We make grills and counter equipment for doner shops and sell through catering dealers. The dealers want an automatic doner cutting robot with five gas burners, because trained cutters are scarce and hand-cut portions vary.

1. Volume is 200 a year. Works cost at most €4,500 each, with no more than €10,000 of tooling in all.
2. It roasts and slices a meat cone of up to 80 kg, 400 mm across and 750 mm tall.
3. The uncut core is at most 100 mm across over its whole height.
4. One strip, top to bottom, takes at most 4 s. Thickness is set by hand, at least from 1 to 7 mm. The cut follows an uneven, shrinking cone.
5. Heat is 13.3 kW of natural gas at 20 mbar (25 at most) through a G1/2 connection. Each burner shuts separately and cuts its gas if the flame fails. The heat must stay near the meat as the cone shrinks.
6. Electricity is 230 V single phase, 1,040 W.
7. It holds at least 5 litres of cut meat at 65 °C or more, and collects at least 1.5 litres of fat.
8. It stands on a counter, within 800 mm wide, 1,200 mm deep and 1,400 mm high, and weighs at most 160 kg.
9. It lives in fat, steam and radiant heat and is washed nightly with alkaline cleaner. Blade, pans and other loose food parts come off with at most two hand tools.
10. On a stop the blade stands within 1 s. Nothing raised may fall when the power fails. EN 60204-1, EN 203 and EN 1672-2 apply.
11. We have sheet metal, machining, welding and assembly in house. Our suppliers cover castings, forgings, mouldings, pressings, extrusions, gears, springs, heat treatment, coatings, electronics and wiring.

---

## What the cone asks

1. **Loads.** A full cone weighs 80 × 9.81 = 785 N. With about 6 kg of spit and plate the drive carries 844 N. I allow 40 N of push between head and meat.
2. **Travels.** The knife must go from outside a 200 mm radius to inside 50 mm, and down 750 mm in under 4 s. I take 220 mm of feed and 820 mm of lift at 250 mm/s, so a stroke takes 3.3 s.

## Moving the knife, not the meat

3. **Layout.** Feeding the cone to a fixed knife would move 80 kg of meat and the 25 kg cooker with it. A knife column with its arm is about 44 kg, so the column moves. It stands left of the spit, with the power cabinet behind it, the cooker behind the meat and the pan in front, where slices fall.
4. **Feed below, lift above.** A feed axis on the arm would have to be lifted on every stroke. With the feed in the base, the lift carries only about 8.4 kg.
5. **Feed axis.** Two 20 mm profile rails sit 106 mm apart on a welded beam of 30 × 30 × 3 tube. A 16 × 5 ball screw at 80 mm/s turns at 960 rpm.
   - Need: 44 kg × 0.8 m/s² = 35 N, plus 40 N of push and about 50 N of friction, so 125 N.
   - Drive: 600 N takes 600 × 0.005 / (2π × 0.9) = 0.53 N m from a 1.8 N m stepper.
   - Bearings: 40 N at 1.02 m above the screw is 41 N m. Over blocks 82 mm apart that is 500 N, shared by two rails. With the column's weight a block sees about 360 N down and up to 210 N sideways; blocks of this size carry several thousand.
   - The price of this short base is that play at a block grows twelvefold at the knife. The rail seats are therefore milled once the beam is welded, and must be measured again after the frame is welded on.
6. **Lift axis.** A 5 mm screw would need 3,000 rpm over this length. A 15 mm toothed belt moves 100 mm a turn and needs 150 rpm.
   - Need: 82 N of weight, 21 N to accelerate and about 30 N of friction, so 133 N.
   - Drive: 200 N at speed from a 4.5 N m stepper.
   - Brake: 4 N m / 0.0159 m = 251 N, three times the weight. It closes without power.
   - Bearings: 82 N, taken at a full 0.33 m, over blocks 73 mm apart is 370 N, shared by two rails. The 40 N push adds 40 × 0.35 / 0.06 = 230 N, shared by the two blocks of a rail.

## Cutting an uneven cone

7. **Knife.** A long reciprocating blade would bridge hollows. A 140 mm disc follows them. It sits directly on a 125 W brushless motor at 3,000 rpm, which gives 22 m/s at the rim. The blade is 2 mm stainless 420 at 54 HRC; 304 can't be hardened to hold an edge.
8. **Feeler.** A hinged bar under the knife lies on the meat, and its angle tells the controller how the surface runs. The cutting edge is 15.4 mm above the hinge, so each degree of slope changes the slice by 15.4 × tan 1° = 0.27 mm. The user corrects this with a thumb screw, which slides the whole motor shell through 10 mm.

## Holding and turning 80 kg

9. **Spit drive.** Half of 80 kg × 0.2² m² is 1.6 kg m². Reaching 6 rpm in 0.2 s takes 5 N m, and peak knife drag adds 0.8 / 0.07 × 0.2 = 2.3 N m. A stepper with a 40:1 worm gives 20 N m. It is the same motor as on the feed. A tapered roller bearing takes the weight, so the reducer doesn't.
10. **Loose spit.** The foot drops over two 10 mm balls on a 30 mm circle. Its groove meets them 1.5 mm above centre, so a full cone passes about 844 × 3.18 × 0.015 = 40 N m before it rides up. The bare spit, about 2.5 kg, still passes 1.2 N m; drag at the core is 0.6 N m.
11. **Top support.** A 50 × 50 × 2 post, 939 mm tall, carries an 8 mm holder. Under 40 N the post bends 0.4 mm, and twist adds a little. The feeler follows that.

## Heat that follows the meat

12. **Burners.** 13.3 kW over five is 2.66 kW each, so I buy 2.7 kW ceramic plaques. At 170 mm pitch they span 814 mm, more than the cone. Each has a tap with a thermoelectric safety valve.
13. **Sliding cooker.** A fixed cooker would stand 135 mm from a full cone but 292 mm from the core. It slides 146 mm forward from its working position and leans back up to 8° for a cone that is wide at the top. Brass sliders run greased in stainless tracks, where stainless on stainless would gall. At the front stop, fully leaned, it clears the meat plate by an estimated 3 mm; the plate's wobble and the slides' play must be worked out against that.

## Meat, water and fat

14. **Hot pan.** A dry hotplate scorches at its hot spots. A water bath heats evenly with 640 W and leaves 400 W for drives and controls. The pan measures 356 × 350 × 53 mm and holds about 6 litres.
15. **Fat.** A sloped drip tray and a chute lead it to a drawer of 352 × 210 × 30 mm inside, 2.2 litres.

## Standing on a counter

16. **Feet.** The column hangs outside the line between the two left feet. A fifth support, a glide on a bar under the column, stops it tipping that way. Two more glides carry the bath's front.

## Making 200 a year within €4,500

Press tools or casting patterns for this many shapes would use up the tooling money. I use processes that need none.

- **Sheet:** 304, 1 to 8 mm, laser-cut and folded, TIG-welded where it must be tight. Walls too thin for a thread get clinch nuts or welded pads.
- **Frame, tracks, spine:** 304 tube, sawn, then milled or ground. The beam's front plate is screwed on, so the cutter can run out of the rail seats.
- **Spit drive, arbor, thumb screws:** turned 304.
- **Saddle, carriage:** aluminium 6061, machined or cut from plate and anodised, for low moving mass.
- **Bridge:** milled 304, as the nightly cleaner reaches it.
- **Knife:** laser-cut, hardened, then ground to a 14° bevel.
- **Others:** brass sliders, bent copper gas tubes, a galvanised mounting panel and an FR4 control board.
- **Bought:** rails, ball screw, belt, motors, drivers, worm reducer, bearings, seals, gas taps, plaques, heater, touch panel, safety relay and energy chains.

## Cables and hoses

- The column's cables leave the cabinet floor and run through one energy chain to the column and a second one up to the carriage. The hollow arm takes them to the knife motor and feeler.
- Most column cables meet at one 37-pin plug pair, so the column can be unplugged.
- The gas connection moves with the cooker and needs a flexible hose with slack for about 170 mm: 150 mm of slide, the rest from leaning.

## Order of assembly and service

1. Weld the beam, mill its rail seats, weld on the frame, fit the feet.
2. Press the spit bearing on the bench, then fit reducer and spindle.
3. Align rails and ball screw; fit the saddle and the beam's front plate.
4. Build the column on the bench, bolt it to the saddle, add the arm with its motor head and feeler.
5. Fit and wire the cabinet; close the covers.
6. Fit the bath and trays.
7. Build and leak-test the cooker, then set it on its slides.
8. Fit knife, guard, spit and its top holder.

For washing, the guard comes off by two thumb screws and the feeler by a spring plunger. The knife needs a screwdriver and a spanner. Pans and lids lift out. Two screws under the column's cap tension the belt.

## Check against the brief

- **Cost and tooling:** not costed; the parts list has to be priced before release. Folded sheet, steppers instead of servos, one motor type for feed and spit, and stock rails serve it.
- **Cone of 80 kg, 400 × 750 mm:** met for size, with the edge starting 263 mm from the axis, and for drive torque, 7.3 of 20 N m; roasting to be tested.
- **Core of 100 mm:** met by calculation, 96 mm at the foot. Above that it is 86 mm, or 95 mm with the motor shell fully back. The feeler hangs 40 mm below the edge, so the stroke ends early over the plate. The user draws the plate off sideways once the cone is down to its rim. Around the spit's collar the feeler then needs 8 mm, and the motor shell's slide 2 mm more. A 120 mm collar would leave the lowest 43 mm at 120 + 2 × 10 = 140 mm across; the collar of 76 mm leaves 76 + 2 × 10 = 96 mm. Whether it carries the full plate, and the meat once the plate is off, about 80 × (165 / 200)² = 54 kg, has to be tested; if not, the spit needs another support.
- **Strip in 4 s:** met by calculation, 3.3 s plus 0.1 s for starting and stopping at 2.5 m/s².
- **Uneven cone:** at full lift speed the feed follows slopes up to 80 / 250, or 18°; to be tested on meat.
- **Slice 1 to 7 mm:** met on an upright surface, from nothing to 8.4 mm; not yet met on one that narrows upwards by 8°; to be tested on sloping ones. On a cone that widens upwards by 8°, a slide of only 8 mm would leave the thinnest slice at 0.7 + 15.4 × tan 8° = 2.9 mm. The motor shell therefore slides 2 mm further back, which takes off 2 × cos 15° = 1.9 mm and leaves 1.0 mm. The guard's cheeks are cut back by the same 2 mm, or they would hit the arm. Where a cone narrows upwards by 8°, the thickest slice is 8.4 − 2.2 = 6.2 mm. That misses 7 mm, so the shell must also slide 1 mm further forward.
- **Gas 13.3 kW, G1/2, flame safety:** met by the ratings; combustion to be tested.
- **Heat near the meat:** met, 135 mm from a full cone and 146 mm from the core with the cooker forward.
- **1,040 W:** 640 W plus about 400 W; to be tested. Knife peaks go higher, so the controller switches the bath heater off while the knife cuts; the bath then warms up more slowly.
- **Meat 5 litres, fat 1.5 litres:** met, 6 and 2.2 litres. 65 °C is to be tested, with the heater pausing for each cut.
- **Size:** met. Width is about 710 mm with the door shut. Depth is 1,050 mm with the cooker right back and leaned. Height is 1,260 mm, or 1,310 mm with the spit socket raised.
- **Mass 160 kg:** 130 to 140 kg estimated; to be weighed.
- **Two tools:** met. **Washing:** to be tested. Strong alkali would attack an anodised aluminium bridge in the column's slot, so the bridge is made of 304. That costs about 0.4 kg of moving mass, and the lift still has 200 − 133 = 67 N to spare. The saddle is still anodised aluminium; it must be shown to stay dry behind the oil shield, or be made of 304 too.
- **Steam and radiant heat:** not shown; cabinet and motor temperatures have to be measured with all burners lit.
- **Blade stop in 1 s:** about 0.3 s expected; to be tested. **No fall without power:** met by the brake's rating, 251 N against 82 N.
- **Standards:** to be tested.

design.py (build123d, millimetres) builds the pieces and their assembly, and ends with product, the parts list, where each made piece names the folder of its shop programs. Its other words: bodies: what moves as one, the first standing still; joins: how the copies of a body hold; joints: a tree, each at 0 in the pose drawn; stops: copies that meet at the end of a range; couples: gears, screws, belts and cables; followers: pushed along until they touch; springs: their two ends; order: each copy with the way it comes from, and how far; show: about six seconds of the product at work; bends: pressed aside as the other moves; carries: the load of its use; yearly: how many are made in a year; spec: the ratings, loads, sizes and flows of such a product; drives: what moves each axis; tools: tool points with their payload; unit: two parts of one bought reducer or screw; harnesses: wires and cables with their ends, holds and runs, cut to length. Part 1 of 6:

FILE: design.py
"""Automatic doner cutting robot with five gas burners.

The origin lies on the floor under the spit. Each module (base, column, arm, head, cabinet, cooker, bath)
has a datum of its own, and its plates and shells are drawn about that datum.
"""

import functools
import math
from itertools import pairwise

from build123d import *


CUT = Mode.SUBTRACT
FACING = {"+z": Rot(0, 0, 0), "-z": Rot(180, 0, 0), "+x": Rot(0, 90, 0), "-x": Rot(0, -90, 0), "+y": Rot(-90, 0, 0), "-y": Rot(90, 0, 0)}


def grid(facing, xs, ys, zs):
    """Seats at every combination of the coordinates; each looks out of the work along its own z."""
    xs, ys, zs = (v if isinstance(v, (list, tuple)) else [v] for v in (xs, ys, zs))
    return [Pos(x, y, z) * FACING[facing] for x in xs for y in ys for z in zs]


def seat(facing, x, y, z):
    return Pos(x, y, z) * FACING[facing]


def row(middle, pitch, count=2):
    return [middle + pitch * (k - (count - 1) / 2) for k in range(count)]


def square(pitch, z=0, facing="+z"):
    return grid(facing, row(0, pitch), row(0, pitch), z)


def circle(diameter, z=0, count=4, start=45):
    return [Rot(0, 0, start + 360 * k / count) * Pos(diameter / 2, 0, z) for k in range(count)]


def nest(places, seats):
    return [place * s for place in places for s in seats]


# ---------------------------------------------------------------- stock
THIN, SKIN, WALL, PLATE, HEAVY, SLAB, PAD = 1, 1.5, 2, 3, 4, 6, 8
BEND_RADIUS = {THIN: 1, SKIN: 1.5, WALL: 2, PLATE: 4, HEAVY: 5}
EDGE_BREAK = 0.3  # on cut edges that a hand meets, a fifth of the sheet at most: milled, or brushed before the finish
CLEAR = {3: 3.4, 4: 4.5, 5: 5.5, 6: 6.6, 8: 9, 12: 13}
NEMA23 = dict(side=57, bolts=47.14, pilot=38.1, flange=5, length=76, shaft=8, reach=24, hole=4.5)  # NEMA 23 face
NEMA34 = dict(side=86, bolts=69.6, pilot=73, flange=10, length=80, shaft=14, reach=35, hole=5.5)  # NEMA 34 face
RAIL20 = dict(width=20, height=17.5, seat=9, screw=5, thread=6, top=30, block=(44, 77), bolts=(32, 36), length=400)  # HGR20
RAIL15 = dict(width=15, height=15, seat=9.7, screw=4, thread=5, top=28, block=(34, 61), bolts=(26, 26), length=970)  # HGR15
RAIL_PITCH, RAIL_SEAT = 60, 0.5  # the rails lie on seats machined flat on their tubes
BUFFER = 15  # height of the small rubber buffers
SWITCH_SCREWS = grid("+z", 0, row(0, 20), 18)
GROMMET_HOLE = 32
FEED_CHAIN = dict(width=30, height=32, link=30, links=12, radius=75, bundle=20, screws=grid("-z", 0, row(0, 16), 0))
LIFT_CHAIN = dict(width=24, height=18, link=24, links=24, radius=48, bundle=12.5, screws=grid("-z", row(0, 16), 0, 0))
FAN_PITCH, FAN_DEPTH, FILTER_DEPTH = {40: 32, 60: 50, 80: 71.5}, {40: 10, 60: 15, 80: 15}, 4

# ---------------------------------------------------------------- base and feed axis
BASE = Pos(0, 0, 0)
TUBE, TUBE_WALL = 30, 3
BEAM_X, BEAM_FRONT, BEAM_BACK = -237, -324, 424
BEAM_LEFT, BEAM_RIGHT = row(BEAM_X, TUBE)
SCREW_X, SCREW_Z = -252, 92  # axis of the ball screw
BEAM_Z = row(SCREW_Z, 106)
BEAM_BOTTOM, BEAM_TOP = BEAM_Z[0] - TUBE / 2, BEAM_Z[1] + TUBE / 2
WEB_X = BEAM_RIGHT + HEAVY
FRAME_Z, FRAME_TOP = 62, 77
MID_TUBE_Y, REAR_TUBE_Y, UPRIGHT_Y = 80, 385, 240
TRACK_X, TRACK_FRONT, TRACK_SLOT, HIGH_TRACK_Z = 207, -105, 15, 185
RIGHT_SLOT, LEFT_SLOT = (-88, 359), (15, 179)
DECK_FRONT, DECK_Z = 118, 200
DECK_TOP = DECK_Z + SLAB
FEET = [(BEAM_X, -285), (-398, 405), (TRACK_X, -10), (160, REAR_TUBE_Y)]
LEGS, LEG_LENGTH = [Pos(*FEET[2], BEAM_BOTTOM), Pos(*FEET[3], BEAM_BOTTOM) * Rot(0, 0, 90)], 60
GLIDE_BASE, STEADY_WIDTH, STEADY_BLOCK = 4, 70, 12
STEADY = Pos(FEET[1][0], -220, 0)  # glide under the column, against tipping
BEAM_FRONT_SCREWS = grid("-y", BEAM_X - 4, BEAM_FRONT - SLAB, row(SCREW_Z, 60))
FEED_TRAVEL, FEED_LEAD = 220, 5
FEED_RAIL_X, FEED_RAIL_Y, RAIL_STRIP = BEAM_LEFT + RAIL_SEAT, -122, (5, 15)
FEED_RAILS = grid("-x", FEED_RAIL_X, FEED_RAIL_Y, BEAM_Z)
FEED_RAIL_HOLES = row(0, RAIL_PITCH, 7)
FEED_BLOCKS = grid("-x", FEED_RAIL_X, (-280, -198), BEAM_Z)
SADDLE_X, SADDLE, SADDLE_SINK, SADDLE_END = FEED_RAIL_X - RAIL20["top"], 12.5, 6, 175
NUT_Y, NUT_BLOCK = -249, 32
BALL_NUT = seat("+y", SCREW_X, NUT_Y + NUT_BLOCK / 2, SCREW_Z)
BALL_NUT_SCREWS = circle(38, 10)
FEED_BUFFERS = [seat("-y", -236, NUT_Y - NUT_BLOCK / 2, SCREW_Z + 25), seat("+y", -236, NUT_Y + NUT_BLOCK / 2, SCREW_Z - 25)]
FLOATING_Y, FIXED_Y = NUT_Y - NUT_BLOCK / 2 - BUFFER, NUT_Y + NUT_BLOCK / 2 + BUFFER + FEED_TRAVEL  # inner faces of the supports
SHIM = 5
SUPPORTS = grid("-x", BEAM_RIGHT - SHIM, (FLOATING_Y - 10, FIXED_Y + 12.5), SCREW_Z)
SUPPORT_FOOT = 31
BF12_SCREWS, BK12_SCREWS = (grid("+z", row(0, 46), rows, SUPPORT_FOOT) for rows in (0, row(0, 13)))
SUPPORT_SCREWS = nest(SUPPORTS[:1], BF12_SCREWS) + nest(SUPPORTS[1:], BK12_SCREWS)
FEED_MOTOR_Y, MOUNT = 84, 10
FEED_MOTOR = seat("-y", SCREW_X, FEED_MOTOR_Y, SCREW_Z)
MOUNT_SCREWS = grid("+x", WEB_X, FEED_MOTOR_Y - MOUNT / 2, row(SCREW_Z, 20))
SMALL_MOTOR_SCREWS = square(NEMA23["bolts"], -NEMA23["flange"], "-z")
SADDLE_SCREWS = nest(FEED_BLOCKS, grid("+z", row(0, 32), row(0, 36), RAIL20["top"] + SADDLE - SADDLE_SINK))
NUT_BLOCK_SCREWS = grid("-x", SADDLE_X - SADDLE + SADDLE_SINK, row(NUT_Y, 16), row(SCREW_Z, 44))
FEED_SWITCH = Pos(BEAM_LEFT + 9, -154, BEAM_TOP)
WEB_GROMMET = seat("+x", BEAM_RIGHT, 350, SCREW_Z)
BEAM_CLIPS = grid("+z", BEAM_X - 3, (-62, 30), BEAM_TOP)
BASE_CLAMPS = nest([seat("-x", BEAM_LEFT, UPRIGHT_Y, SCREW_Z), *grid("+x", WEB_X, (210, 105), 90)], [Rot(0, 0, 90)])
SHIELD_SECTION = [(-176, 167), (-176, 178), (-232, 192), (-232, 233), (-289, 233), (-289, 224)]
SHIELD_Y = (-302, 114)
CHAIN_X, CHAIN_FLOOR = -355, 9
CHAIN_START, CHAIN_TIES = Pos(CHAIN_X, 140, CHAIN_FLOOR), [(-417, 145), (-412, 270)]
POST = Pos(-244, 372, DECK_TOP)
POST_SIDE, POST_HEIGHT = 50, 939
HOLDER_Z = DECK_TOP + POST_HEIGHT + SLAB
HOLDER_TOP = HOLDER_Z + PAD
HOLDER_OUTLINE = [(20, -20, 19), (20, 20, 19), (-80, 20, 8), (-214, 292, 30), (-214, 402, 4), (-274, 402, 4), (-274, 280, 40), (-102, -20, 30)]
HOLDER_SCREWS = nest([POST], square(30, POST_HEIGHT + SLAB + PAD))
GUIDE_HEIGHT, SOCKET_LIFT = 41, 95
LOCK_SCREW = Pos(0, 0, HOLDER_TOP + 18) * Rot(0, 0, 20) * seat("+x", 8, 0, 0)

# ---------------------------------------------------------------- spit
SPIT = Rot(0, 0, -9)
SPIT_RATIO, WORM_OFFSET, REDUCER_HEIGHT = 40, 30, 58  # size 030 worm reducer
SPIT_MOTOR = seat("+x", -62, WORM_OFFSET, FRAME_TOP - REDUCER_HEIGHT / 2)
HOUSING_Z, BEARING_Z, HUB_Z, CAP_Z, BALL_Z, FOOT_Z = FRAME_TOP + PAD, 100, 128, 148, 165, 159
HOUSING_SCREWS = circle(65, PAD)
CUP_SEAT = BEARING_Z - HOUSING_Z
KEY, KEY_LENGTH, KEY_Z = 5, 30, 50  # DIN 6885
HUB_PIN_Z, HUB_FACE, CAP_SCREW_Z, BALL_CIRCLE, GROOVE = 137, 32, 156, 30, 34
HUB_D, HUB_SPIGOT = 50, 43
BALL_POCKET, BALL_SEAT, KEY_FLOOR, FOOT_RECESS = (4.5, 11.8), [(9.9, 19), (10.1, 17.8)], 4, 7.5
FOOT_D, FOOT_HEIGHT, SPIT_BAR, SPIT_TOP = 56, 56, 14, 1100
PLATE_D, PLATE_Z = 330, 282

# ---------------------------------------------------------------- column and lift axis
COLUMN = Pos(-355, -333, 0)  # middle of the column's front, on the floor
COLUMN_HALF, COLUMN_DEPTH, COLUMN_BOTTOM, COLUMN_TOP = 62.5, 177, 35, 1153
SPINE_LEFT, SPINE_RIGHT, SPINE_FRONT, SPINE_BACK, SPINE_BOTTOM = 21, 61, SKIN, SKIN + 100, 40
SPINE_TOP, SPINE_WALL = COLUMN_TOP - PAD, 5
SPINE_SCREWS = [seat("-x", SPINE_RIGHT - SPINE_WALL, y, z) for y, z in [(30, 72), (30, 145), (88, 53), (88, 145)]]
FRONT_SHELL = [(-COLUMN_HALF, 173), (-COLUMN_HALF, 0), (COLUMN_HALF, 0), (COLUMN_HALF, 86)]
BACK_SHELL = [(114, 95), (130, 111), (111, COLUMN_DEPTH), (-61, COLUMN_DEPTH), (-61, 148)]
STRIP_BOTTOM = 247
CAP_OUTLINE = [(-COLUMN_HALF, 0, 3), (COLUMN_HALF, 0, 3), (COLUMN_HALF, 53), (73, 53), (131, 111), (112, COLUMN_DEPTH, 3), (-COLUMN_HALF, COLUMN_DEPTH, 3)]
CAP_SCREWS = [Pos(x, y, COLUMN_TOP + SKIN) for x, y in [(-44, 12), (-52, 36), (-52, 125), (-28, 165), (51, 165), (106, 130), (38, 16)]]
CAP_BOLTS = grid("+z", 45, (34, 88), COLUMN_TOP + SKIN)
CAP_HOLE = Pos(30, 57, COLUMN_TOP + SKIN)
SIDE_SCREWS = grid("+x", COLUMN_HALF, 79, (268, 683))
TOE_SCREWS = grid("-y", row(0, 72), 0, 56)
LAP_SCREWS = grid("-x", -COLUMN_HALF, 160, row(590, 340, 4))
CROWN_SCREWS = [*grid("+y", (-5, 85), COLUMN_DEPTH, SPINE_TOP + PAD / 2), seat("-x", -COLUMN_HALF, 80, SPINE_TOP + PAD / 2)]
LIFT_TRAVEL, LIFT_PER_TURN = 820, 100
LIFT_RAIL_X, LIFT_RAIL_Y = SPINE_LEFT + RAIL_SEAT, row(54, 60)
LIFT_RAILS = nest(grid("-x", LIFT_RAIL_X, LIFT_RAIL_Y, 655), [Rot(0, 0, 90)])
LIFT_RAIL_HOLES = row(0, RAIL_PITCH, 16)
LIFT_RAIL_SCREWS = nest(LIFT_RAILS, grid("+z", 0, LIFT_RAIL_HOLES[:1] + LIFT_RAIL_HOLES[1::2], RAIL15["seat"]))
LIFT_BLOCKS = nest(grid("-x", LIFT_RAIL_X, LIFT_RAIL_Y, (1099, 1026)), [Rot(0, 0, 90)])
CARRIAGE_X, CARRIAGE = LIFT_RAIL_X - RAIL15["top"], 10
CARRIAGE_OUTLINE = [(5, 1005, 3), (12, 995, 3), (168, 995, 3), (168, 1070, 3), (132, 1070, 5), (132, SPINE_TOP - 5, 3),
                    (104, SPINE_TOP - 5, 3), (94, SPINE_TOP - BUFFER, 5), (5, SPINE_TOP - BUFFER, 3)]
CARRIAGE_SCREWS = nest(LIFT_BLOCKS, square(26, RAIL15["top"] + CARRIAGE))
PULLEY_D, BELT_D, BELT_WIDTH = 30.7, 34, 15  # HTD 5M, 20 teeth
BELT_X, BELT_Y, PULLEY_Z, IDLER_Z = CARRIAGE_X + BELT_D / 2, 147, 100, 1105
BELT_GUARD_X = 32
BELT_GUARD_SCREWS = [seat(facing, BELT_GUARD_X + 11, BELT_Y, z) for facing, z in [("+z", SPINE_BOTTOM + SKIN), ("-z", SPINE_TOP - SKIN)]]
BRUSH_X, BRUSH_Y, BRUSH_Z = 50, BELT_Y + 14 + SKIN, (250, 1080)
BRUSH_SCREWS = grid("+y", BRUSH_X, BRUSH_Y + SKIN, row(sum(BRUSH_Z) / 2, 260, 4))
BELT_CLAMPS = grid("-x", BELT_X - PULLEY_D / 2, BELT_Y, (1013, 1050))  # each grips seven teeth of one end of the belt
BELT_CLAMP_SCREWS = grid("+z", row(0, 20), row(0, 25), CARRIAGE + (BELT_D - PULLEY_D) / 2)
LIFT_MOTOR_Y, TAIL_Z, TAIL_END = 171, CHAIN_FLOOR + 2 * FEED_CHAIN["radius"] - HEAVY, 368
CHAIN_END = Pos(0, TAIL_END - FEED_CHAIN["link"] / 2, TAIL_Z + HEAVY)
PULLEY_KEY, PULLEY_KEY_Z = 25, 20  # DIN 6885
PULLEY_HOLES = [seat("+x", 13, 0, -14), seat("+y", 0, 13, -14)]
LIFT_MOTOR = seat("-y", BELT_X, LIFT_MOTOR_Y, PULLEY_Z)
LIFT_MOTOR_SCREWS = nest([LIFT_MOTOR], square(NEMA34["bolts"], -NEMA34["flange"], "-z"))
FORK_HALF, FORK_WIDTH, FORK_TIP, FORK_TOP = 14, 25, IDLER_Z - 10, 1137
FORK_SCREWS = grid("+z", row(BELT_X, 14), BELT_Y, COLUMN_TOP)
IDLER_SCREW = seat("-y", BELT_X, BELT_Y - FORK_HALF, IDLER_Z)
BRIDGE_Y, BRIDGE, BRIDGE_BOTTOM, BRIDGE_TOP, BRIDGE_EDGE = 117, 20, 1083, 1133, 2
BRIDGE_Z = (BRIDGE_BOTTOM + BRIDGE_TOP) / 2
BRIDGE_SCREWS = grid("-x", CARRIAGE_X - CARRIAGE, BRIDGE_Y, row(BRIDGE_Z, 34))
ARM_ROOT = seat("+y", 85.5, BRIDGE_Y + BRIDGE / 2, BRIDGE_Z)
ARM_SCREWS = nest([ARM_ROOT], grid("+z", row(0, 20), row(0, 34), 0))
CABLE_WAY, CHANNEL_DEPTH, CHANNEL_END = 17, 16, 91  # the arm's cables lie in a channel of the bridge
CHANNEL_Y = BRIDGE_Y + (CHANNEL_DEPTH - BRIDGE) / 2
CABLE_CLAMP, CLAMP_STAND = seat("-x", CARRIAGE_X - CARRIAGE, 114, 1056), 26
ANCHOR_REACH, ANCHOR_Y = 20, 155  # the lift's chain stands between the rear loom bar and the carriage
ANCHORS = [seat("-y", CARRIAGE_X - CARRIAGE - ANCHOR_REACH, y, z) for y, z in [(ANCHOR_Y, 658), (ANCHOR_Y - 2 * LIFT_CHAIN["radius"], 1062)]]
ANCHOR_SCREWS = grid("-x", ANCHOR_REACH - WALL, row(0, 18), -17)
TOP_BUFFER = seat("-z", -12, 70, SPINE_TOP)
FOOT_BUFFER_HEIGHT = 15
FOOT_BUFFER = Pos(70, BRIDGE_Y + 3, BRIDGE_BOTTOM - LIFT_TRAVEL - FOOT_BUFFER_HEIGHT)
LIFT_SWITCH = seat("-z", -31, 22, SPINE_TOP)
FLAG_GAP = 2.5  # from a steel flag to the side of its home switch
FEED_FLAG_SCREWS = grid("+y", SPINE_RIGHT + SADDLE / 2, SADDLE_END + SKIN, (146, 162))
LIFT_FLAG_SCREWS = grid("-x", CARRIAGE_X - CARRIAGE - PLATE, LIFT_RAIL_Y[0], (1099, 1121))
LOOM_BAR_X, LOOM_BAR_Y, LOOM_D = -53.5, (19, 151), 8
HOOD_LEFT, HOOD_RIGHT, HOOD_BOTTOM, HOOD_TOP, HOOD_END = -43, 61, 50, 195, 448  # no finger fits between its end and the deck
LIFT_FAN = seat("-x", HOOD_LEFT, 390, 118)
POD_HALF, POD_BOTTOM, POD_TOP, POD_DEPTH = 65, 604, 806, 57
POD_SECTION = [(0, POD_TOP), (-24, POD_TOP), (-POD_DEPTH, 775), (-POD_DEPTH, 620), (-24, POD_BOTTOM), (0, POD_BOTTOM)]
POD_SCREWS = [*grid("+z", row(0, 90), -13, POD_TOP), *grid("-z", row(0, 90), -13, POD_BOTTOM)]
SCREEN = seat("-y", 0, -POD_DEPTH, 698)
SCREEN_WINDOW, SCREEN_DEPTH = (93, 119), 26
SCREEN_SCREWS = grid("-z", row(0, 60), 0, -SCREEN_DEPTH - SKIN)
POD_WAY, TAIL_SLOTS = seat("-y", -37, -WALL, 655), (825, 780)
KEYPAD = seat("-y", 0, 0, 817)
KEYS = [(side * x, y) for x, y in [(19, 69), (16, 44), (13, 20)] for side in (-1, 1)]
STOP = seat("-y", -22, 0, 165)
START = seat("-x", -COLUMN_HALF, 60, 85)

# ---------------------------------------------------------------- arm, head and feeler
ARM = Pos(0, -365, 1083)  # lower front edge of the arm, in line with the spit
ARM_HEIGHT, ARM_DEPTH, ARM_END, ARM_STEP, ARM_BACK = 50, 62, 129, -122, 133
ARM_FRONT_LINE = [(-289, ARM_BACK), (-289, 58), (-163, 0), (ARM_END, 0)]
ARM_BACK_LINE = [(ARM_END, ARM_DEPTH), (ARM_STEP, ARM_DEPTH), (ARM_STEP, 113), (-250, 119), (-250, ARM_BACK)]
MOTOR_GAP, LUG = 33, 16
LID_SCREWS = [seat("-z", x, y, 0) for x, y in [(105, 10), (-105, 10), (75, 52), (-75, 52), (-279, 85)]]
ARM_FAN = seat("-z", -195, 62, 0)
ARM_POSTS = [seat("-z", x, y, ARM_HEIGHT - WALL) for x, y in [(-240, 92), (-110, 38)]]
FEELER_Y, FEELER_Z, FEELER_SWING, CRANK = 97, 10, 20, 11
FEELER = Pos(0, FEELER_Y, FEELER_Z) * Rot(FEELER_SWING, 0, 0)
FEELER_ENDS = (-99, 121)
HORN_ANGLE, HORN, HORN_REACH, STOP_PIN = 135, 8, 23, 5  # the right lug's horn swings between two stop pins
FEELER_STOPS = [Pos(ARM_END + SLAB, FEELER_Y, FEELER_Z) * Rot(HORN_ANGLE + side * FEELER_SWING, 0, 0) * seat("+x", 0, HORN_REACH, side * (HORN + STOP_PIN) / 2) for side in (1, -1)]
SENSOR = seat("+x", ARM_STEP - WALL, FEELER_Y, FEELER_Z)
DRIVER = FEELER * seat("+x", FEELER_ENDS[0] - HEAVY - 12, 0, 0)
DRIVER_SCREW = DRIVER * seat("+y", 0, 12.5, 4)
FEELER_BEARING = SENSOR * Pos(0, 0, 16)
SPRING_X, HOOK_Y = -128, 55
CRANK_Y, CRANK_Z = FEELER_Y - CRANK * math.sin(math.radians(FEELER_SWING)), FEELER_Z + CRANK * math.cos(math.radians(FEELER_SWING))
FEELER_SPRING = dict(wire=0.6, outer=5, fitted=round(CRANK_Y - 1.5 - HOOK_Y, 1), free=27, coils=29)
PLUNGER = seat("+x", ARM_END + SLAB, FEELER_Y, FEELER_Z)
PLUNGER_SPRING = dict(wire=1.1, outer=10.4, fitted=24, free=34, coils=8)
PLUNGER_TRAVEL = 8
HEAD_TILT = 15
HEAD_ON_ARM = Pos(0, 84, 93) * Rot(HEAD_TILT, 0, 0)  # middle of the knife's face; y runs along its shaft
HEAD = ARM * HEAD_ON_ARM
KNIFE_D, KNIFE, KNIFE_BEVEL, KNIFE_PIN = 140, 2, 14, 14
KNIFE_SCREW_HEAD, SLOT_WIDTH, SLOT_DEPTH = 3.7, 2.5, 1.7
SHELL_BACK, SHIELD_BACK, CRADLE_BACK = -186, -21, -168
SHELL_SECTION = [(52.5, -18), (52.5, 27), (32, 47), (-32, 47), (-52.5, 27), (-52.5, -18)]
CRADLE_HALF, SHOULDER = 50.7, 2.5
SLICE_RANGE = (-4.5, 5.5)
WAVE_HEIGHT, WAVE_SHIM = 1, 0.5  # the thickness screw's wave washer as it sits, and the shim that it bears on
GUIDE_SCREWS = [*grid("+x", CRADLE_HALF + SHOULDER, (-143, -42), -7), *grid("-x", -CRADLE_HALF - SHOULDER, (-143, -42), -7)]
NOSE, KNIFE_MOTOR_D, KNIFE_MOTOR_LENGTH = 25, 57, 95
KNIFE_MOTOR = seat("+y", 0, SHIELD_BACK - NOSE, 0)
KNIFE_MOTOR_SCREWS = circle(39, NOSE + PLATE)
ARBOR_FACE = NOSE - SHIELD_BACK - KNIFE
ARBOR_SCREW, ARBOR_BOLT, ARBOR_FLATS, KNIFE_SHAFT = seat("+y", 0, 8.5, 6.5), Pos(0, 0, 28), 36, 20
DEFLECTOR_Z = -32  # its tip stands 1.5 off the knife's back
DEFLECTOR_SECTION = [(-37, DEFLECTOR_Z), (-15, DEFLECTOR_Z), (-4.7, -46)]
GUARD_HALF, GUARD_STOP = 76, 14
GUARD_SECTION = [(3, -40), (9, 12), (9, 69), (-14, 88.5), (-32, 88.5)]
GUARD_CHEEK = [(-44, 90, 6), (-15, 93, 8), (18, 64, 8), (13, -10, 20), (-3, -67, 4), (-13, -67, 4), (-25, -38, 8), (-44, -6, 8)]
GUARD_SCREWS = [seat("+x", GUARD_HALF + SKIN, -32, 73), seat("-x", -GUARD_HALF - SKIN, -32, 73)]

# ---------------------------------------------------------------- cabinet
CABINET = Pos(-234, DECK_FRONT, DECK_TOP)  # its lower front right corner
CABINET_LEFT, CABINET_DEPTH, CABINET_HEIGHT, DOOR_DEPTH = -182, 312, 714, 23
CABINET_FRONT = [(CABINET_LEFT, 20), (CABINET_LEFT, 0), (0, 0), (0, 225), (-39, 225)]
CABINET_BACK = [(-39, 223.5), (-39, CABINET_DEPTH), (CABINET_LEFT, CABINET_DEPTH), (CABINET_LEFT, CABINET_DEPTH - 20)]
CABINET_PLAN = [(CABINET_LEFT, 0, 3), (0, 0, 3), (0, 225, 3), (-39, 225), (-39, CABINET_DEPTH, 3), (CABINET_LEFT, CABINET_DEPTH, 3)]
CABINET_SCREWS = grid("+z", (-155, -60), (30, 205), WALL)
LOOM_X = (-152, -94)
FLOOR_GROMMETS = grid("+z", LOOM_X, 242, -SLAB)
CABINET_BARS = [*grid("+z", LOOM_X, 265, WALL), Pos(-130, 14, WALL)]
PANEL_SCREWS = [*grid("+x", 0, 83, row(384, 213, 3)), *grid("+x", 0, 130, row(388, 120))]
PANEL_X, PANEL = -12.5, 4
MAINS_FILTER = seat("+y", -83, SKIN, 129)
FILTER_SCREWS = grid("-z", row(0, 22), row(0, 30), -SKIN)
DIN_Z = 95
DIN_RAIL, DIN_LENGTH = seat("-x", PANEL_X, 123, DIN_Z), 190
DIN_SCREWS = grid("+z", 0, row(0, 150), 1)
DIN_UNITS = {"Safety relay": (38.5, 18), "Control supply": (65, 35), "Contactor": (101, 36), "Bath relay": (129, 18), "Breaker": (157, 36),
             "Heater block": (186.5, 19), "Terminal block": (206.5, 19)}  # place and width
SUPPLY = seat("-x", PANEL_X, 90, 290)
SUPPLY_SCREWS = grid("+z", row(0, 237), 0, 2)
DRIVES = grid("-x", PANEL_X, row(122, 50, 4), 485)
DRIVE_SCREWS = grid("+z", row(0, 112), 0, 3)
BOARD = seat("-x", PANEL_X - 8, 122, 625) * Rot(0, 0, -90)
BOARD_SIZE, BOARD_THICKNESS = (130, 90), 1.6
BOARD_HOLES = grid("+z", row(0, 120), row(0, 80), BOARD_THICKNESS)
BOARD_PLUGS = {  # place on the board and nets from pin 1
    "J1": ((42, -37), "+24V_IN GND SAFE CONTACTOR +24V HEAT +24V GND"),
    "J2": ((0, -37), "FEED_STEP FEED_DIR FEED_READY GND SPIT_STEP SPIT_DIR SPIT_READY GND LIFT_STEP LIFT_DIR LIFT_READY GND KNIFE_SPEED KNIFE_RUN KNIFE_READY GND"),
    "J3": ((-49, 10), "+24V GND BUS_A BUS_B GND +5V GND ANGLE GND"),
    "J4": ((-49, -5), "+24V GND LIFT_HOME +24V FANS BRAKE_FEED BRAKE +24V FANS"),
    "J5": ((-56, 27), "+24V FANS"),
    "J6": ((-55, -26), "+24V GND FEED_HOME"),
    "J7": ((-34, -37), "SAFE BRAKE_FEED SAFE GND"),
}
CABINET_FAN = seat("+y", -110, CABINET_DEPTH, 630)
CABINET_VENT = seat("+y", CABINET_FAN.position.X, CABINET_DEPTH, 170)
MAIN_SWITCH, MAIN_SWITCH_DEPTH = seat("+y", sum(LOOM_X) / 2, CABINET_DEPTH - SKIN, 55), 28
MAIN_SWITCH_SCREWS = grid("+z", 0, row(0, 48), SKIN)
DOOR_SILL, DOOR_SEAL, CAM_FACE, CAM_WASHER = 18, 10, 27.6, 1
CORD_GLAND = seat("+y", -64, CABINET_DEPTH, 50)
EARTH_SCREW = Pos(-120, 190, WALL + 1.5)
DOOR_WIDTH, HINGE = CABINET_DEPTH - 1.4, (CABINET_LEFT - 0.5, CABINET_DEPTH + 5.3)
HINGES = grid("+z", *HINGE, row(CABINET_HEIGHT / 2, 480))
LOCK = seat("-x", CABINET_LEFT - 1 - DOOR_DEPTH, 45, CABINET_HEIGHT / 2)
EARTH_STUDS = [seat("-y", -160, CABINET_DEPTH - SKIN, 160), seat("+x", LOCK.position.X + SKIN, 280, 400)]

# ---------------------------------------------------------------- cooker
COOKER_Y, COOKER_Z = 298, 201
COOKER = Pos(0, COOKER_Y, COOKER_Z)  # its lower front edge, in line with the spit
COOKER_LEFT, COOKER_RIGHT, COOKER_DEPTH, COOKER_HEIGHT, FACE_Y = -181, 225, 151, 908, 37
RIGHT_SHELL = [(80, FACE_Y), (104, FACE_Y), (157, 2), (COOKER_RIGHT, 70), (COOKER_RIGHT, COOKER_DEPTH), (203, COOKER_DEPTH)]
LEFT_SHELL = [(-159, COOKER_DEPTH), (COOKER_LEFT, COOKER_DEPTH), (COOKER_LEFT, 29), (-154, 2), (-104, FACE_Y), (-80, FACE_Y)]
BURNER_PITCH, BURNER_COUNT, BURNER_BOX = 170, 5, (172, 140, 47)
BURNER_Z = row(471, BURNER_PITCH, BURNER_COUNT)
BURNERS = grid("-y", 0, FACE_Y + SKIN, BURNER_Z)
BURNER_SCREWS = grid("+z", row(0, 190), 0, SKIN)
PLAQUE, MIXER_D, MIXER_WALL, AIR_HOLE = (166, 134), 26, 3, 13  # the mixer draws nine parts of air to one of gas
PROBE = Pos(95, 35, -THIN)
CROSSBARS = grid("+z", 0, FACE_Y, [z - BURNER_PITCH / 2 for z in BURNER_Z])
KNOB_FACE = Pos(194.5, 39.5, 0) * Rot(0, 0, 45) * FACING["-y"]  # on the cut corner; its y runs up
KNOB_RISE, KNOB_D, KNOB_TURN, TAP_RANGE = 21, 58, 35, (-90, 70)
KNOBS = [KNOB_FACE * Pos(0, z + KNOB_RISE, 0) for z in BURNER_Z]
KNOB_ARROW = [(0, 35), (8, 44), (3.5, 44), (3.5, 51), (-3.5, 51), (-3.5, 44), (-8, 44)]  # the mark that a knob is read by
TAP_DEPTH, MANIFOLD_DEPTH, PIPE_D, PIPE_WALL = 37.5, 65, 21.3, 2.6  # half-inch pipe
TAPS, PIPE_Z, TAP_PORT = nest(KNOBS, [Pos(0, 0, -TAP_DEPTH)]), TAP_DEPTH - MANIFOLD_DEPTH, 8
TAP_SCREWS = grid("-z", row(0, 31), 0, PIPE_Z - 3)
TAP_X, TAP_Y, _ = (KNOB_FACE * Pos(0, 0, -TAP_DEPTH)).position
MANIFOLD = Pos((KNOB_FACE * Pos(0, 0, -MANIFOLD_DEPTH)).position)
MANIFOLD_SCREWS = [MANIFOLD * Pos(0, 0, COOKER_HEIGHT), MANIFOLD * FACING["-z"]]
GAS_INLET, INLET_HOLE, INLET_FLATS, INLET_FLATS_Z = seat("+y", 0, PIPE_D / 2, 60), 15, 19, (59, 71)
FEED_TUBE_D, FEED_TUBE_DROP, FEED_TUBE_RUN, FEED_TUBE_R, TAP_OUTLET = 6, 40, 42, 15, 16
VENTURI = seat("+x", TAP_X - FEED_TUBE_RUN - 14, KNOB_RISE - TAP_OUTLET - FEED_TUBE_DROP, FACE_Y + SKIN - TAP_Y)
BACK_SCREWS = grid("+y", (-169, 213), COOKER_DEPTH + THIN, row(480, 380, 3))
WING_PIVOT, WING_BOTTOM, WING_NOTCH, WING_STEM = (100, 26), 7, 89, 24
LOWER_SHOULDER = 6  # a wing hangs on its upper pin and grows down along the lower one as it heats
WING_SECTION = [(-8, -10), (62, -36), (88, -63), (96, -55)]
WINGS = grid("+z", row(0, 2 * WING_PIVOT[0]), WING_PIVOT[1], 0)
PIVOT_Y, PIVOT_Z, TILT, TILT_PIN, AXLE_D = 109, 169, 8, (103, 17), 16
TILT_X, TILT_Z, TILT_PAD_Y = 195, 50, 80
TILT_KEEPER = 6  # shoulder of the screw that keeps the tilt knob's tip in the bracket
TILT_FOLD, TILT_SPRING_X, TILT_SPRING_Z, TILT_POST_Y, BRACKET_OFFSET = 28, 201, 22, 119, 12
TILT_FLANGE_Y = (KNOB_FACE * Pos(TILT_FOLD, 0, -SKIN - HEAVY - BEND_RADIUS[HEAVY])).position.Y + BEND_RADIUS[HEAVY]
TILT_POST = seat("-x", TRACK_X + BRACKET_OFFSET, TILT_POST_Y, TILT_SPRING_Z)
TILT_SPRING = dict(wire=1.6, outer=16, fitted=round(TILT_POST_Y - 4 - TILT_FLANGE_Y - HEAVY, 2), free=37, coils=9)  # holds the cooker on its screw
TILT_PLATE = KNOB_FACE * Pos(0, TILT_Z, 0)
TILT_PLATE_SCREWS = grid("+z", (-33, 19), (-37, 34), 0)
COOKER_RANGE = (-4, 146)  # at its front stop the fully tilted cooker clears the meat plate
SLIDER, SLIDER_CORNER, SLIDER_LENGTH, SHORT_SLIDER, SLIDER_NOSE, STILT = 23, 3, 300, 140, 15, 37
TENON_WIDTH, TENON_LENGTH, TENON_DEPTH, TENON_TOP, TENON_PLAY, STILT_WASHER = 14, 20, 12, 5, 0.05, 1.6
STILTS = [Pos(TRACK_X, 350, FRAME_Z - 12 + SLIDER), Pos(-TRACK_X, 287, HIGH_TRACK_Z - 12 + SLIDER)]
TRACK_STOPS = grid("-z", TRACK_X, (350 + SLIDER_NOSE - COOKER_RANGE[0] + 2.5, 350 + SLIDER_NOSE - SLIDER_LENGTH - COOKER_RANGE[1] - 2.5), FRAME_Z - TUBE / 2)
RIGHT_BRACKET = [(-15, 9), (28, 9), (28, 12), (72, 50, 20), (72, 275, 14), (37, 275, 14), (37, 100), (28, 85), (28, 66, 10), (-15, 24, 10)]
LEFT_BRACKET = [(-15, 9), (28, 9), (28, 12), (136, 115, 20), (136, 152, 14), (106, 152, 14), (-15, 24, 10)]

# ---------------------------------------------------------------- bath and trays
BATH = Pos(0, -228, 57)  # middle of its underside
BATH_WIDTH, BATH_LENGTH, BATH_HEIGHT, LID_Z = 376, 370, 102, 83
RIM_LEFT, RIM_RIGHT, RIM_FRONT, RIM_END, RIM_WING_END = -205, 209, -206, 257, -79
RIM_RISE, RIM_RUN, RIM_WING_RUN, RIM_LIP = 25, 55, 84, 17
TRIVET_HEIGHT, PAN_SIZE, LID_TRAVEL = 29, (356, 350, 53), 184
MEAT_PAN, PAN_GRIP = Pos(5, -5, TRIVET_HEIGHT), 16  # it lifts straight out, clear of drip tray and oil shield
LID_LEDGE = Pos(0, BATH_LENGTH / 2 - THIN - SKIN, LID_Z)
LEDGE_SCREWS = grid("+y", row(0, 160, 3), BATH_LENGTH / 2, LID_Z - 6)
HANGER_Y, HANGER_Z, ANGLE, ANGLE_LENGTH = (-20, 150), 63, 25, 50
HEATER = seat("+y", -165, BATH_LENGTH / 2, 16)
SOCKET_LENGTH, BATH_SEAL, SEAL_SQUEEZE = 12, 2, 0.4
ELBOW, ELBOW_LENGTH, ELBOW_BORE, ELBOW_DEPTH, ELBOW_PORT = 25, 36, 14.5, 28, 10
COCK_THREAD, COCK_THREAD_DEPTH = 16, 15  # M16 x 1.5
OUTLET = Pos(BATH_WIDTH / 2 - 22, -173, THIN)  # in the bath's floor
DRAIN = seat("+x", BATH_WIDTH / 2 - SOCKET_LENGTH, OUTLET.position.Y, -ELBOW / 2)  # the drawer passes the shut cock's handle
FITTING = Pos(0, 0, SOCKET_LENGTH + BATH_SEAL - SEAL_SQUEEZE)
DRAWER = Pos(18, -34, -47)
DRAWER_SIZE = (354, 212, 31)
DRAWER_RAILS = [Pos(DRAWER.position.X, DRAWER.position.Y, 0) * Rot(0, 0, angle) * Pos(0, DRAWER_SIZE[1] / 2 + 2, 0) for angle in (0, 180)]
GLIDE_TAB, GLIDE_TAB_Z = 20, 16
BATH_GLIDES = grid("+z", row(DRAWER.position.X, 326), DRAWER_RAILS[1].position.Y - GLIDE_TAB / 2, -BATH.position.Z)
SPOUT, SPOUT_D, SPOUT_LENGTH = Pos(140, 23, 0), 25, 84  # on the drip tray
CHUTE, CHUTE_WIDTH, CHUTE_HEIGHT, CHUTE_ENDS = Pos(SPOUT.position.X, BATH_LENGTH / 2 - 2, 0) * Rot(2.5, 0, 0), 40, 9, (-121, 42)
BATH_ANGLES = [*grid("-z", WEB_X, HANGER_Y, HANGER_Z), *nest(grid("+z", -BATH_WIDTH / 2, HANGER_Y, HANGER_Z), [Rot(0, 0, 180)]),
               Pos(BATH_WIDTH / 2, HANGER_Y[1], FRAME_TOP - BATH.position.Z)]
HANDLE = seat("+x", DRAWER_SIZE[0] / 2 + SKIN, 0, 57)
HANDLE_SCREWS = grid("-z", 0, row(0, 112), -SKIN)
DRIP_FRONT, DRIP_Z, DRIP_SLOPE, DRIP_SIZE = -52, 142, 2, (330, 450)
DRIP = Pos(0, DRIP_FRONT, DRIP_Z) * Rot(DRIP_SLOPE, 0, 0)
BEARER_X, RIB_Y, RIB = row(0, 240), 250, 10


# ================================================================ features
def outline(corners):
    """A sketch through corners (x, y) or (x, y, radius)."""
    with BuildSketch(mode=Mode.PRIVATE) as sketch:
        Polygon(*[c[:2] for c in corners], align=None)
        for x, y, radius in (c for c in corners if len(c) > 2 and c[2]):
            fillet(sketch.vertices().sort_by_distance((x, y, 0))[0], radius)
    return sketch.sketch


def rect(x0, x1, y0, y1, radius=0):
    return [(x0, y0, radius), (x1, y0, radius), (x1, y1, radius), (x0, y1, radius)]


def centred(width, length, radius=0, x=0, y=0):
    return rect(*row(x, width), *row(y, length), radius)


def slots(centres, length, width, angle=0):
    with BuildSketch(mode=Mode.PRIVATE) as sketch:
        with Locations(*centres):
            SlotOverall(length, width, rotation=angle)
    return sketch.sketch


def arc_slot(centre, radius, start, sweep, width):
    with BuildSketch(mode=Mode.PRIVATE) as sketch:
        with BuildLine(mode=Mode.PRIVATE) as path:
            CenterArc(centre, radius, start, sweep)
        SlotArc(path.edges()[0], width)
    return sketch.sketch


def folded(line, t):
    """Section of sheet folded along a line; the metal lies to the left of it."""
    points, r = [Vector(p) for p in line], BEND_RADIUS[t]
    normals = [(b - a).normalized().rotate(Axis.Z, 90) for a, b in pairwise(points)]
    mitres = [normals[0], *((m + n) / (1 + m.dot(n)) for m, n in pairwise(normals)), normals[-1]]
    radii = [(0, 0), *((r + t, r) if m.cross(n).Z > 0 else (r, r + t) for m, n in pairwise(normals)), (0, 0)]
    near = [(p.X, p.Y, radius[0]) for p, radius in zip(points, radii)]
    far = [(p.X + m.X * t, p.Y + m.Y * t, radius[1]) for p, m, radius in zip(points, mitres, radii)]
    return near + far[::-1]


def pad(shape, along, start, end, mode=Mode.ADD):
    """Extrudes a sketch along "x" (drawn in y, z), "y" (in x, z), "z", or the z of a seat."""
    sketch = outline(shape) if isinstance(shape, list) else shape
    if isinstance(along, str):
        plane, sign = {"x": (Plane.YZ, 1), "y": (Plane.XZ, -1), "z": (Plane.XY, 1)}[along]
    else:
        plane, sign = Plane(along), 1
    extrude(sketch.moved(plane.offset(sign * start).location), amount=end - start, dir=plane.z_dir * sign, mode=mode)


def rod(d, start, end, seats=(BASE,), mode=Mode.ADD):
    with Locations(*[s * Pos(0, 0, (start + end) / 2) for s in seats]):
        Cylinder(d / 2, end - start, mode=mode)


def bore(d, start, end, seats=(BASE,)):
    rod(d, start, end, seats, CUT)


def drill(seats, d, depth):
    bore(d, -depth, 0, seats)


def hexagon(flats, start, end, mode=Mode.ADD):
    pad([tuple(s.position)[:2] for s in circle(flats / math.cos(math.pi / 6), count=6, start=0)], "z", start, end, mode)


def turn(profile, mode=Mode.ADD):
    """Revolves corners (diameter, z) or (diameter, z, radius) about z."""
    revolve(outline([(c[0] / 2, *c[1:]) for c in profile]).moved(Plane.XZ.location), Axis.Z, mode=mode)


def box_tube(along, u, v, start, end, size=(TUBE, TUBE), wall=TUBE_WALL):
    pad(centred(*size, wall, u, v), along, start, end)
    pad(centred(size[0] - 2 * wall, size[1] - 2 * wall, 0, u, v), along, start, end, CUT)


def flange(root, span, t, angle, leaf):
    """Folds a leaf from a sheet's edge, and gives its datum. The root lies under the edge, x along it and y out of the sheet."""
    centre = t + BEND_RADIUS[t] if angle > 0 else -BEND_RADIUS[t]
    hinge = Plane(root * Pos(0, 0, centre))
    edge = outline(rect(*span, 0, t)).moved(root * Plane.XZ.location)
    revolve(edge, Axis(hinge.origin, hinge.x_dir * math.copysign(1, angle)), abs(angle))
    datum = root * Pos(0, 0, centre) * Rot(angle, 0, 0) * Pos(0, 0, -centre)
    pad(leaf if isinstance(leaf, list) else rect(*span, 0, leaf), datum, 0, t)
    return datum


def pan(width, length, heights, t, z=0):
    """A pan with walls at +y, -x, -y and +x, whose corners close for a TIG seam. Gives each wall's top edge and its span."""
    corner, tops = t + BEND_RADIUS[t], []
    pad(centred(width - 2 * corner, length - 2 * corner), "z", z, z + t)
    for k, height in enumerate(heights):
        along, out = (length, width) if k % 2 else (width, length)
        span = row(0, along - 2 * t - 0.3)
        wall = flange(Rot(0, 0, 90 * k) * Pos(0, out / 2 - corner, z), row(0, along - 2 * corner), t, 90, rect(*span, 0, height - corner))
        tops.append((wall * Pos(0, height - corner, 0), span))
    return tops


def deburred(t, bare=lambda edge: True):
    """Last feature of a sheet that is too large to tumble: breaks the bare edges of its outline and slots. The piece as cut stays at hand as its blank."""
    def feature(blank):
        @functools.wraps(blank)
        def make():
            with BuildPart() as piece:
                add(blank())
                normals = {}
                for face in piece.faces():
                    for edge in face.edges():
                        normals.setdefault(edge, []).append(face.normal_at(edge @ 0.5))
                sharp = [edge for edge, pair in normals.items() if abs(pair[0].dot(pair[-1])) < 0.01 and not edge.is_closed]
                chamfer([edge for edge in sharp if abs(edge.length - t) > 0.001 and bare(edge)], min(EDGE_BREAK, t / 5))
            return piece.part

        make.blank = getattr(blank, "blank", blank)
        return make

    return feature


def long_edge(edge):
    return edge.length > 10  # a pan's edge break isn't drawn into its corners and reliefs


def seen_from(datum, seats):
    return nest([datum.inverse()], seats)


# ================================================================ base
BEAM_HOLES = grid("-x", -TUBE / 2, [FEED_RAIL_Y + y for y in FEED_RAIL_HOLES], 0)
SEAT_END = FEED_RAIL_Y + RAIL20["length"] / 2 + 4


def make_beam_tube():
    """Carries a feed rail on a seat that is milled in the welded beam, before the frame is built on; the hole underneath takes a foot's stud."""
    with BuildPart() as piece:
        box_tube("y", 0, 0, BEAM_FRONT, BEAM_BACK)
        pad(rect(BEAM_FRONT, SEAT_END, -TUBE, TUBE), "x", -TUBE, FEED_RAIL_X - BEAM_X, CUT)
        drill(BEAM_HOLES, 5, TUBE_WALL)
        drill([seat("-z", 0, FEET[0][1], -TUBE / 2)], CLEAR[12], TUBE_WALL)
        drill(seen_from(Pos(BEAM_X, 0, BEAM_Z[1]), nest([FEED_SWITCH], SWITCH_SCREWS)), 3, 25)
    return piece.part


def make_rail_strip():
    """Tacked in at a beam tube's mouth and tapped with it, it lengthens the rail screws' threads."""
    with BuildPart() as piece:
        pad(centred(*RAIL_STRIP, x=TUBE_WALL + (RAIL_STRIP[0] - TUBE) / 2), "y", BEAM_FRONT, BEAM_FRONT + RAIL20["length"])
        drill(BEAM_HOLES, 5, TUBE_WALL + RAIL_STRIP[0])
    return piece.part


def make_beam_upright():
    with BuildPart() as piece:
        box_tube("z", 0, 0, *row(0, BEAM_Z[1] - BEAM_Z[0] - TUBE))
        drill([seat("-x", -TUBE / 2, 0, 0)], 4, TUBE_WALL)
    return piece.part


@deburred(HEAVY, lambda edge: edge.center().X > WEB_X - HEAVY / 2)  # the inner face is welded to the tubes
def make_beam_web():
    with BuildPart() as piece:
        pad(rect(BEAM_FRONT, BEAM_BACK, BEAM_BOTTOM + 8, BEAM_TOP - 8), "x", BEAM_RIGHT, WEB_X)
        drill(SUPPORT_SCREWS, 5.8, 45)  # wide, so that the screw can be set parallel to the rails
        drill(MOUNT_SCREWS, CLEAR[4], HEAVY)
        drill(BASE_CLAMPS, 4, HEAVY)
        bore(GROMMET_HOLE, 0, HEAVY, [WEB_GROMMET])
    return piece.part


def make_beam_end():
    with BuildPart() as piece:
        pad(rect(SADDLE_X - BEAM_X, WEB_X - BEAM_X, *row(0, BEAM_TOP - BEAM_BOTTOM), 2), "y", 0, SLAB)
    return piece.part


def make_beam_front():
    """Screwed on, so that the cutter runs freely out of the rail seats."""
    with BuildPart() as piece:
        add(make_beam_end())
        drill(seen_from(Pos(BEAM_X, BEAM_FRONT - SLAB, SCREW_Z), BEAM_FRONT_SCREWS), CLEAR[4], SLAB)
    return piece.part


def make_beam_lug():
    return thread_pad(LUG, SLAB, 4)


def make_steady_bar():
    """Reaches under the saddle to a glide beneath the column."""
    with BuildPart() as piece:
        reach, half = BEAM_RIGHT - STEADY.position.X, STEADY_WIDTH / 2
        pad([(-15, -15, 8), (reach - TUBE, -half), (reach, -half, 3), (reach, half, 3), (reach - TUBE, half), (-15, 15, 8)], "z", 0, PAD)
        bore(8, 0, PAD)
    return piece.part


def make_steady_block():
    with BuildPart() as piece:
        pad(centred(TUBE, STEADY_BLOCK), "y", *row(0, STEADY_WIDTH))
    return piece.part


def make_foot_leg():
    with BuildPart() as piece:
        box_tube("z", 0, 0, 0, FRAME_Z - TUBE / 2 - BEAM_BOTTOM, (TUBE, LEG_LENGTH))
    return piece.part


def make_sill():
    with BuildPart() as piece:
        box_tube("y", 0, 0, 0, BEAM_BACK - DECK_FRONT, (TUBE, DECK_Z - BEAM_TOP))
        chamfer(piece.faces().filter_by(Axis.Y).edges(), EDGE_BREAK)
    return piece.part

@deburred(SLAB)
def make_deck():
    with BuildPart() as piece:
        pad(rect(CABINET_LEFT, 16, 0, CABINET_DEPTH, 3), "z", -SLAB, 0)
        drill(CABINET_SCREWS, 6, 10)
        drill([EARTH_SCREW], 4, 10)
        bore(GROMMET_HOLE, 0, SLAB, FLOOR_GROMMETS)
    return piece.part


def make_deck_leg():
    """Stands under the cabinet's outer corner, and leaves the feed chain's lane open."""
    with BuildPart() as piece:
        box_tube("z", 0, 0, BEAM_BOTTOM, DECK_Z)
    return piece.part


def make_middle_tube():
    with BuildPart() as piece:
        box_tube("x", 0, 0, WEB_X, TRACK_X - TUBE / 2)
    return piece.part


def make_rear_tube():
    with BuildPart() as piece:
        box_tube("x", 0, 0, WEB_X, TRACK_X + TUBE / 2)
        split(bisect_by=Plane((TRACK_X, 0, 0), z_dir=(-1, 1, 0)))
    return piece.part


def track_slot(start, end):
    pad(slots([(0, (start + end) / 2)], end - start + TRACK_SLOT, TRACK_SLOT, 90), "z", 0, TUBE, CUT)


def make_right_track():
    with BuildPart() as piece:
        box_tube("y", 0, 0, TRACK_FRONT, REAR_TUBE_Y + TUBE / 2)
        split(bisect_by=Plane((0, REAR_TUBE_Y, 0), z_dir=(1, -1, 0)))
        track_slot(*RIGHT_SLOT)
        drill(seen_from(Pos(TRACK_X, 0, FRAME_Z), TRACK_STOPS), 5, TUBE_WALL)
    return piece.part


def make_left_track():
    with BuildPart() as piece:
        box_tube("y", 0, 0, 0, BEAM_BACK - DECK_FRONT)
        track_slot(*LEFT_SLOT)
    return piece.part


def thread_pad(side, t, thread):
    """Welded to a thin wall, it gives a screw its length of thread."""
    with BuildPart() as piece:
        pad(centred(side, side, 2), "z", -t, 0)
        bore(thread, -t, 0)
    return piece.part


def make_foot_plate():
    return thread_pad(TUBE, PAD, 12)


def make_drive_plate():
    with BuildPart() as piece:
        pad([(-42, -41, 10), (42, -41, 10), (60, MID_TUBE_Y + 8, 3), (-60, MID_TUBE_Y + 8, 3)], "z", -PAD, 0)
        bore(36.2, -PAD, 0)
        drill(HOUSING_SCREWS, CLEAR[6], 2 * PAD)
    return piece.part


@deburred(PLATE)
def make_tray_bearer():
    with BuildPart() as piece:
        front, back = MID_TUBE_Y - 12, REAR_TUBE_Y + 12
        top = [(y, DRIP_Z + (y - DRIP_FRONT) * math.tan(math.radians(DRIP_SLOPE)), 3) for y in (back, front)]
        pad([*top, (front, FRAME_TOP), (front + 24, FRAME_TOP), (front + 40, 125, 15), (back - 40, 130, 15), (back - 24, FRAME_TOP), (back, FRAME_TOP)], "x", *row(0, PLATE))
        pad(centred(RIB, PLATE + 0.8, y=RIB_Y), DRIP, -RIB / 2 - 0.5, 1, CUT)
    return piece.part


def make_shield_stay():
    with BuildPart() as piece:
        pad([(-12, 0), (12, 0), (12, 8), (32, 18), (32, 23.7), (9, 29.45), (3.2, 29.45), (3.2, 71.5, 2), (-50.2, 71.5, 2), (-50.2, 34, 2), (-12, 26, 3)], "y", 0, PLATE)
        pad(slots([(-10, 9)], 24, 10), "y", 0, PLATE, CUT)  # for the home switch's cable
    return piece.part


@deburred(SKIN)
def make_oil_shield():
    with BuildPart() as piece:
        pad(folded(SHIELD_SECTION, SKIN), "y", *SHIELD_Y)
    return piece.part


@deburred(WALL)
def make_chain_tray():
    with BuildPart() as piece:
        pad(folded([(-432, CHAIN_FLOOR - WALL), (BEAM_LEFT, CHAIN_FLOOR - WALL), (BEAM_LEFT, 48)], WALL), "y", 84, 370)
        bore(CLEAR[4], 0, WALL, nest([CHAIN_START], FEED_CHAIN["screws"]))
        pad(slots([(x + side, y) for x, y in CHAIN_TIES for side in (-7, 7)], 10, 4, 90), "z", 0, CHAIN_FLOOR, CUT)
    return piece.part


def make_support_shim():
    with BuildPart() as piece:
        pad(centred(60, 28, 2), "z", -SHIM, 0)
        pad(slots([tuple(s.position)[:2] for s in BF12_SCREWS], 13 + CLEAR[5], CLEAR[5], 90), "z", -SHIM, 0, CUT)  # for either support's holes
    return piece.part


def make_motor_mount():
    with BuildPart() as piece:
        pad(rect(-29, BEAM_RIGHT - SCREW_X, -30, 30), "z", 0, MOUNT)
        bore(NEMA23["pilot"] + 0.1, 0, MOUNT)
        drill(SMALL_MOTOR_SCREWS, 4, 20)
        drill(seen_from(FEED_MOTOR, MOUNT_SCREWS), 4, HEAVY + 9.5)
    return piece.part


def make_nut_block():
    with BuildPart() as piece:
        pad(rect(SADDLE_X - SCREW_X, 24, -30, 30), "z", -NUT_BLOCK, 0)
        bore(28.2, -NUT_BLOCK, 0)
        drill(BALL_NUT_SCREWS, 5, 22)
        drill(seen_from(BALL_NUT, NUT_BLOCK_SCREWS), 5, 17)
        drill(seen_from(BALL_NUT, FEED_BUFFERS), 4, 10)
    return piece.part


def make_saddle():
    with BuildPart() as piece:
        pad(rect(11, SADDLE_END, *row(SCREW_Z, 154), 3), "x", SPINE_RIGHT, SPINE_RIGHT + SADDLE)
        sunk = seen_from(COLUMN, SADDLE_SCREWS + NUT_BLOCK_SCREWS)
        drill(sunk, CLEAR[5], SADDLE)
        bore(10, 0, SADDLE_SINK, sunk)
        drill(SPINE_SCREWS, 8, 20)
        drill(FEED_FLAG_SCREWS, 4, 9.5)
    return piece.part


def make_feed_flag():
    with BuildPart() as piece:
        face = BEAM_LEFT - FLAG_GAP - COLUMN.position.X
        pad(folded([(SPINE_RIGHT + 1, SADDLE_END), (face, SADDLE_END), (face, SADDLE_END + 18)], SKIN), "z", BEAM_TOP - 20, BEAM_TOP + 18)
        pad(rect(SPINE_RIGHT + SADDLE, face + 5, 0, BEAM_TOP, 2), "y", SADDLE_END, SADDLE_END + 18, CUT)
        drill(FEED_FLAG_SCREWS, CLEAR[4], SKIN)
    return piece.part


def make_post():
    with BuildPart() as piece:
        box_tube("z", 0, 0, 0, POST_HEIGHT, (POST_SIDE, POST_SIDE), WALL)
        drill([seat("+y", 0, POST_SIDE / 2, 30)], 3.5, WALL)  # vent
    return piece.part


def make_post_cap():
    with BuildPart() as piece:
        pad(centred(60, 60, 4), "z", 0, SLAB)
        drill(seen_from(POST * Pos(0, 0, POST_HEIGHT), HOLDER_SCREWS), 6, SLAB + PAD)
    return piece.part
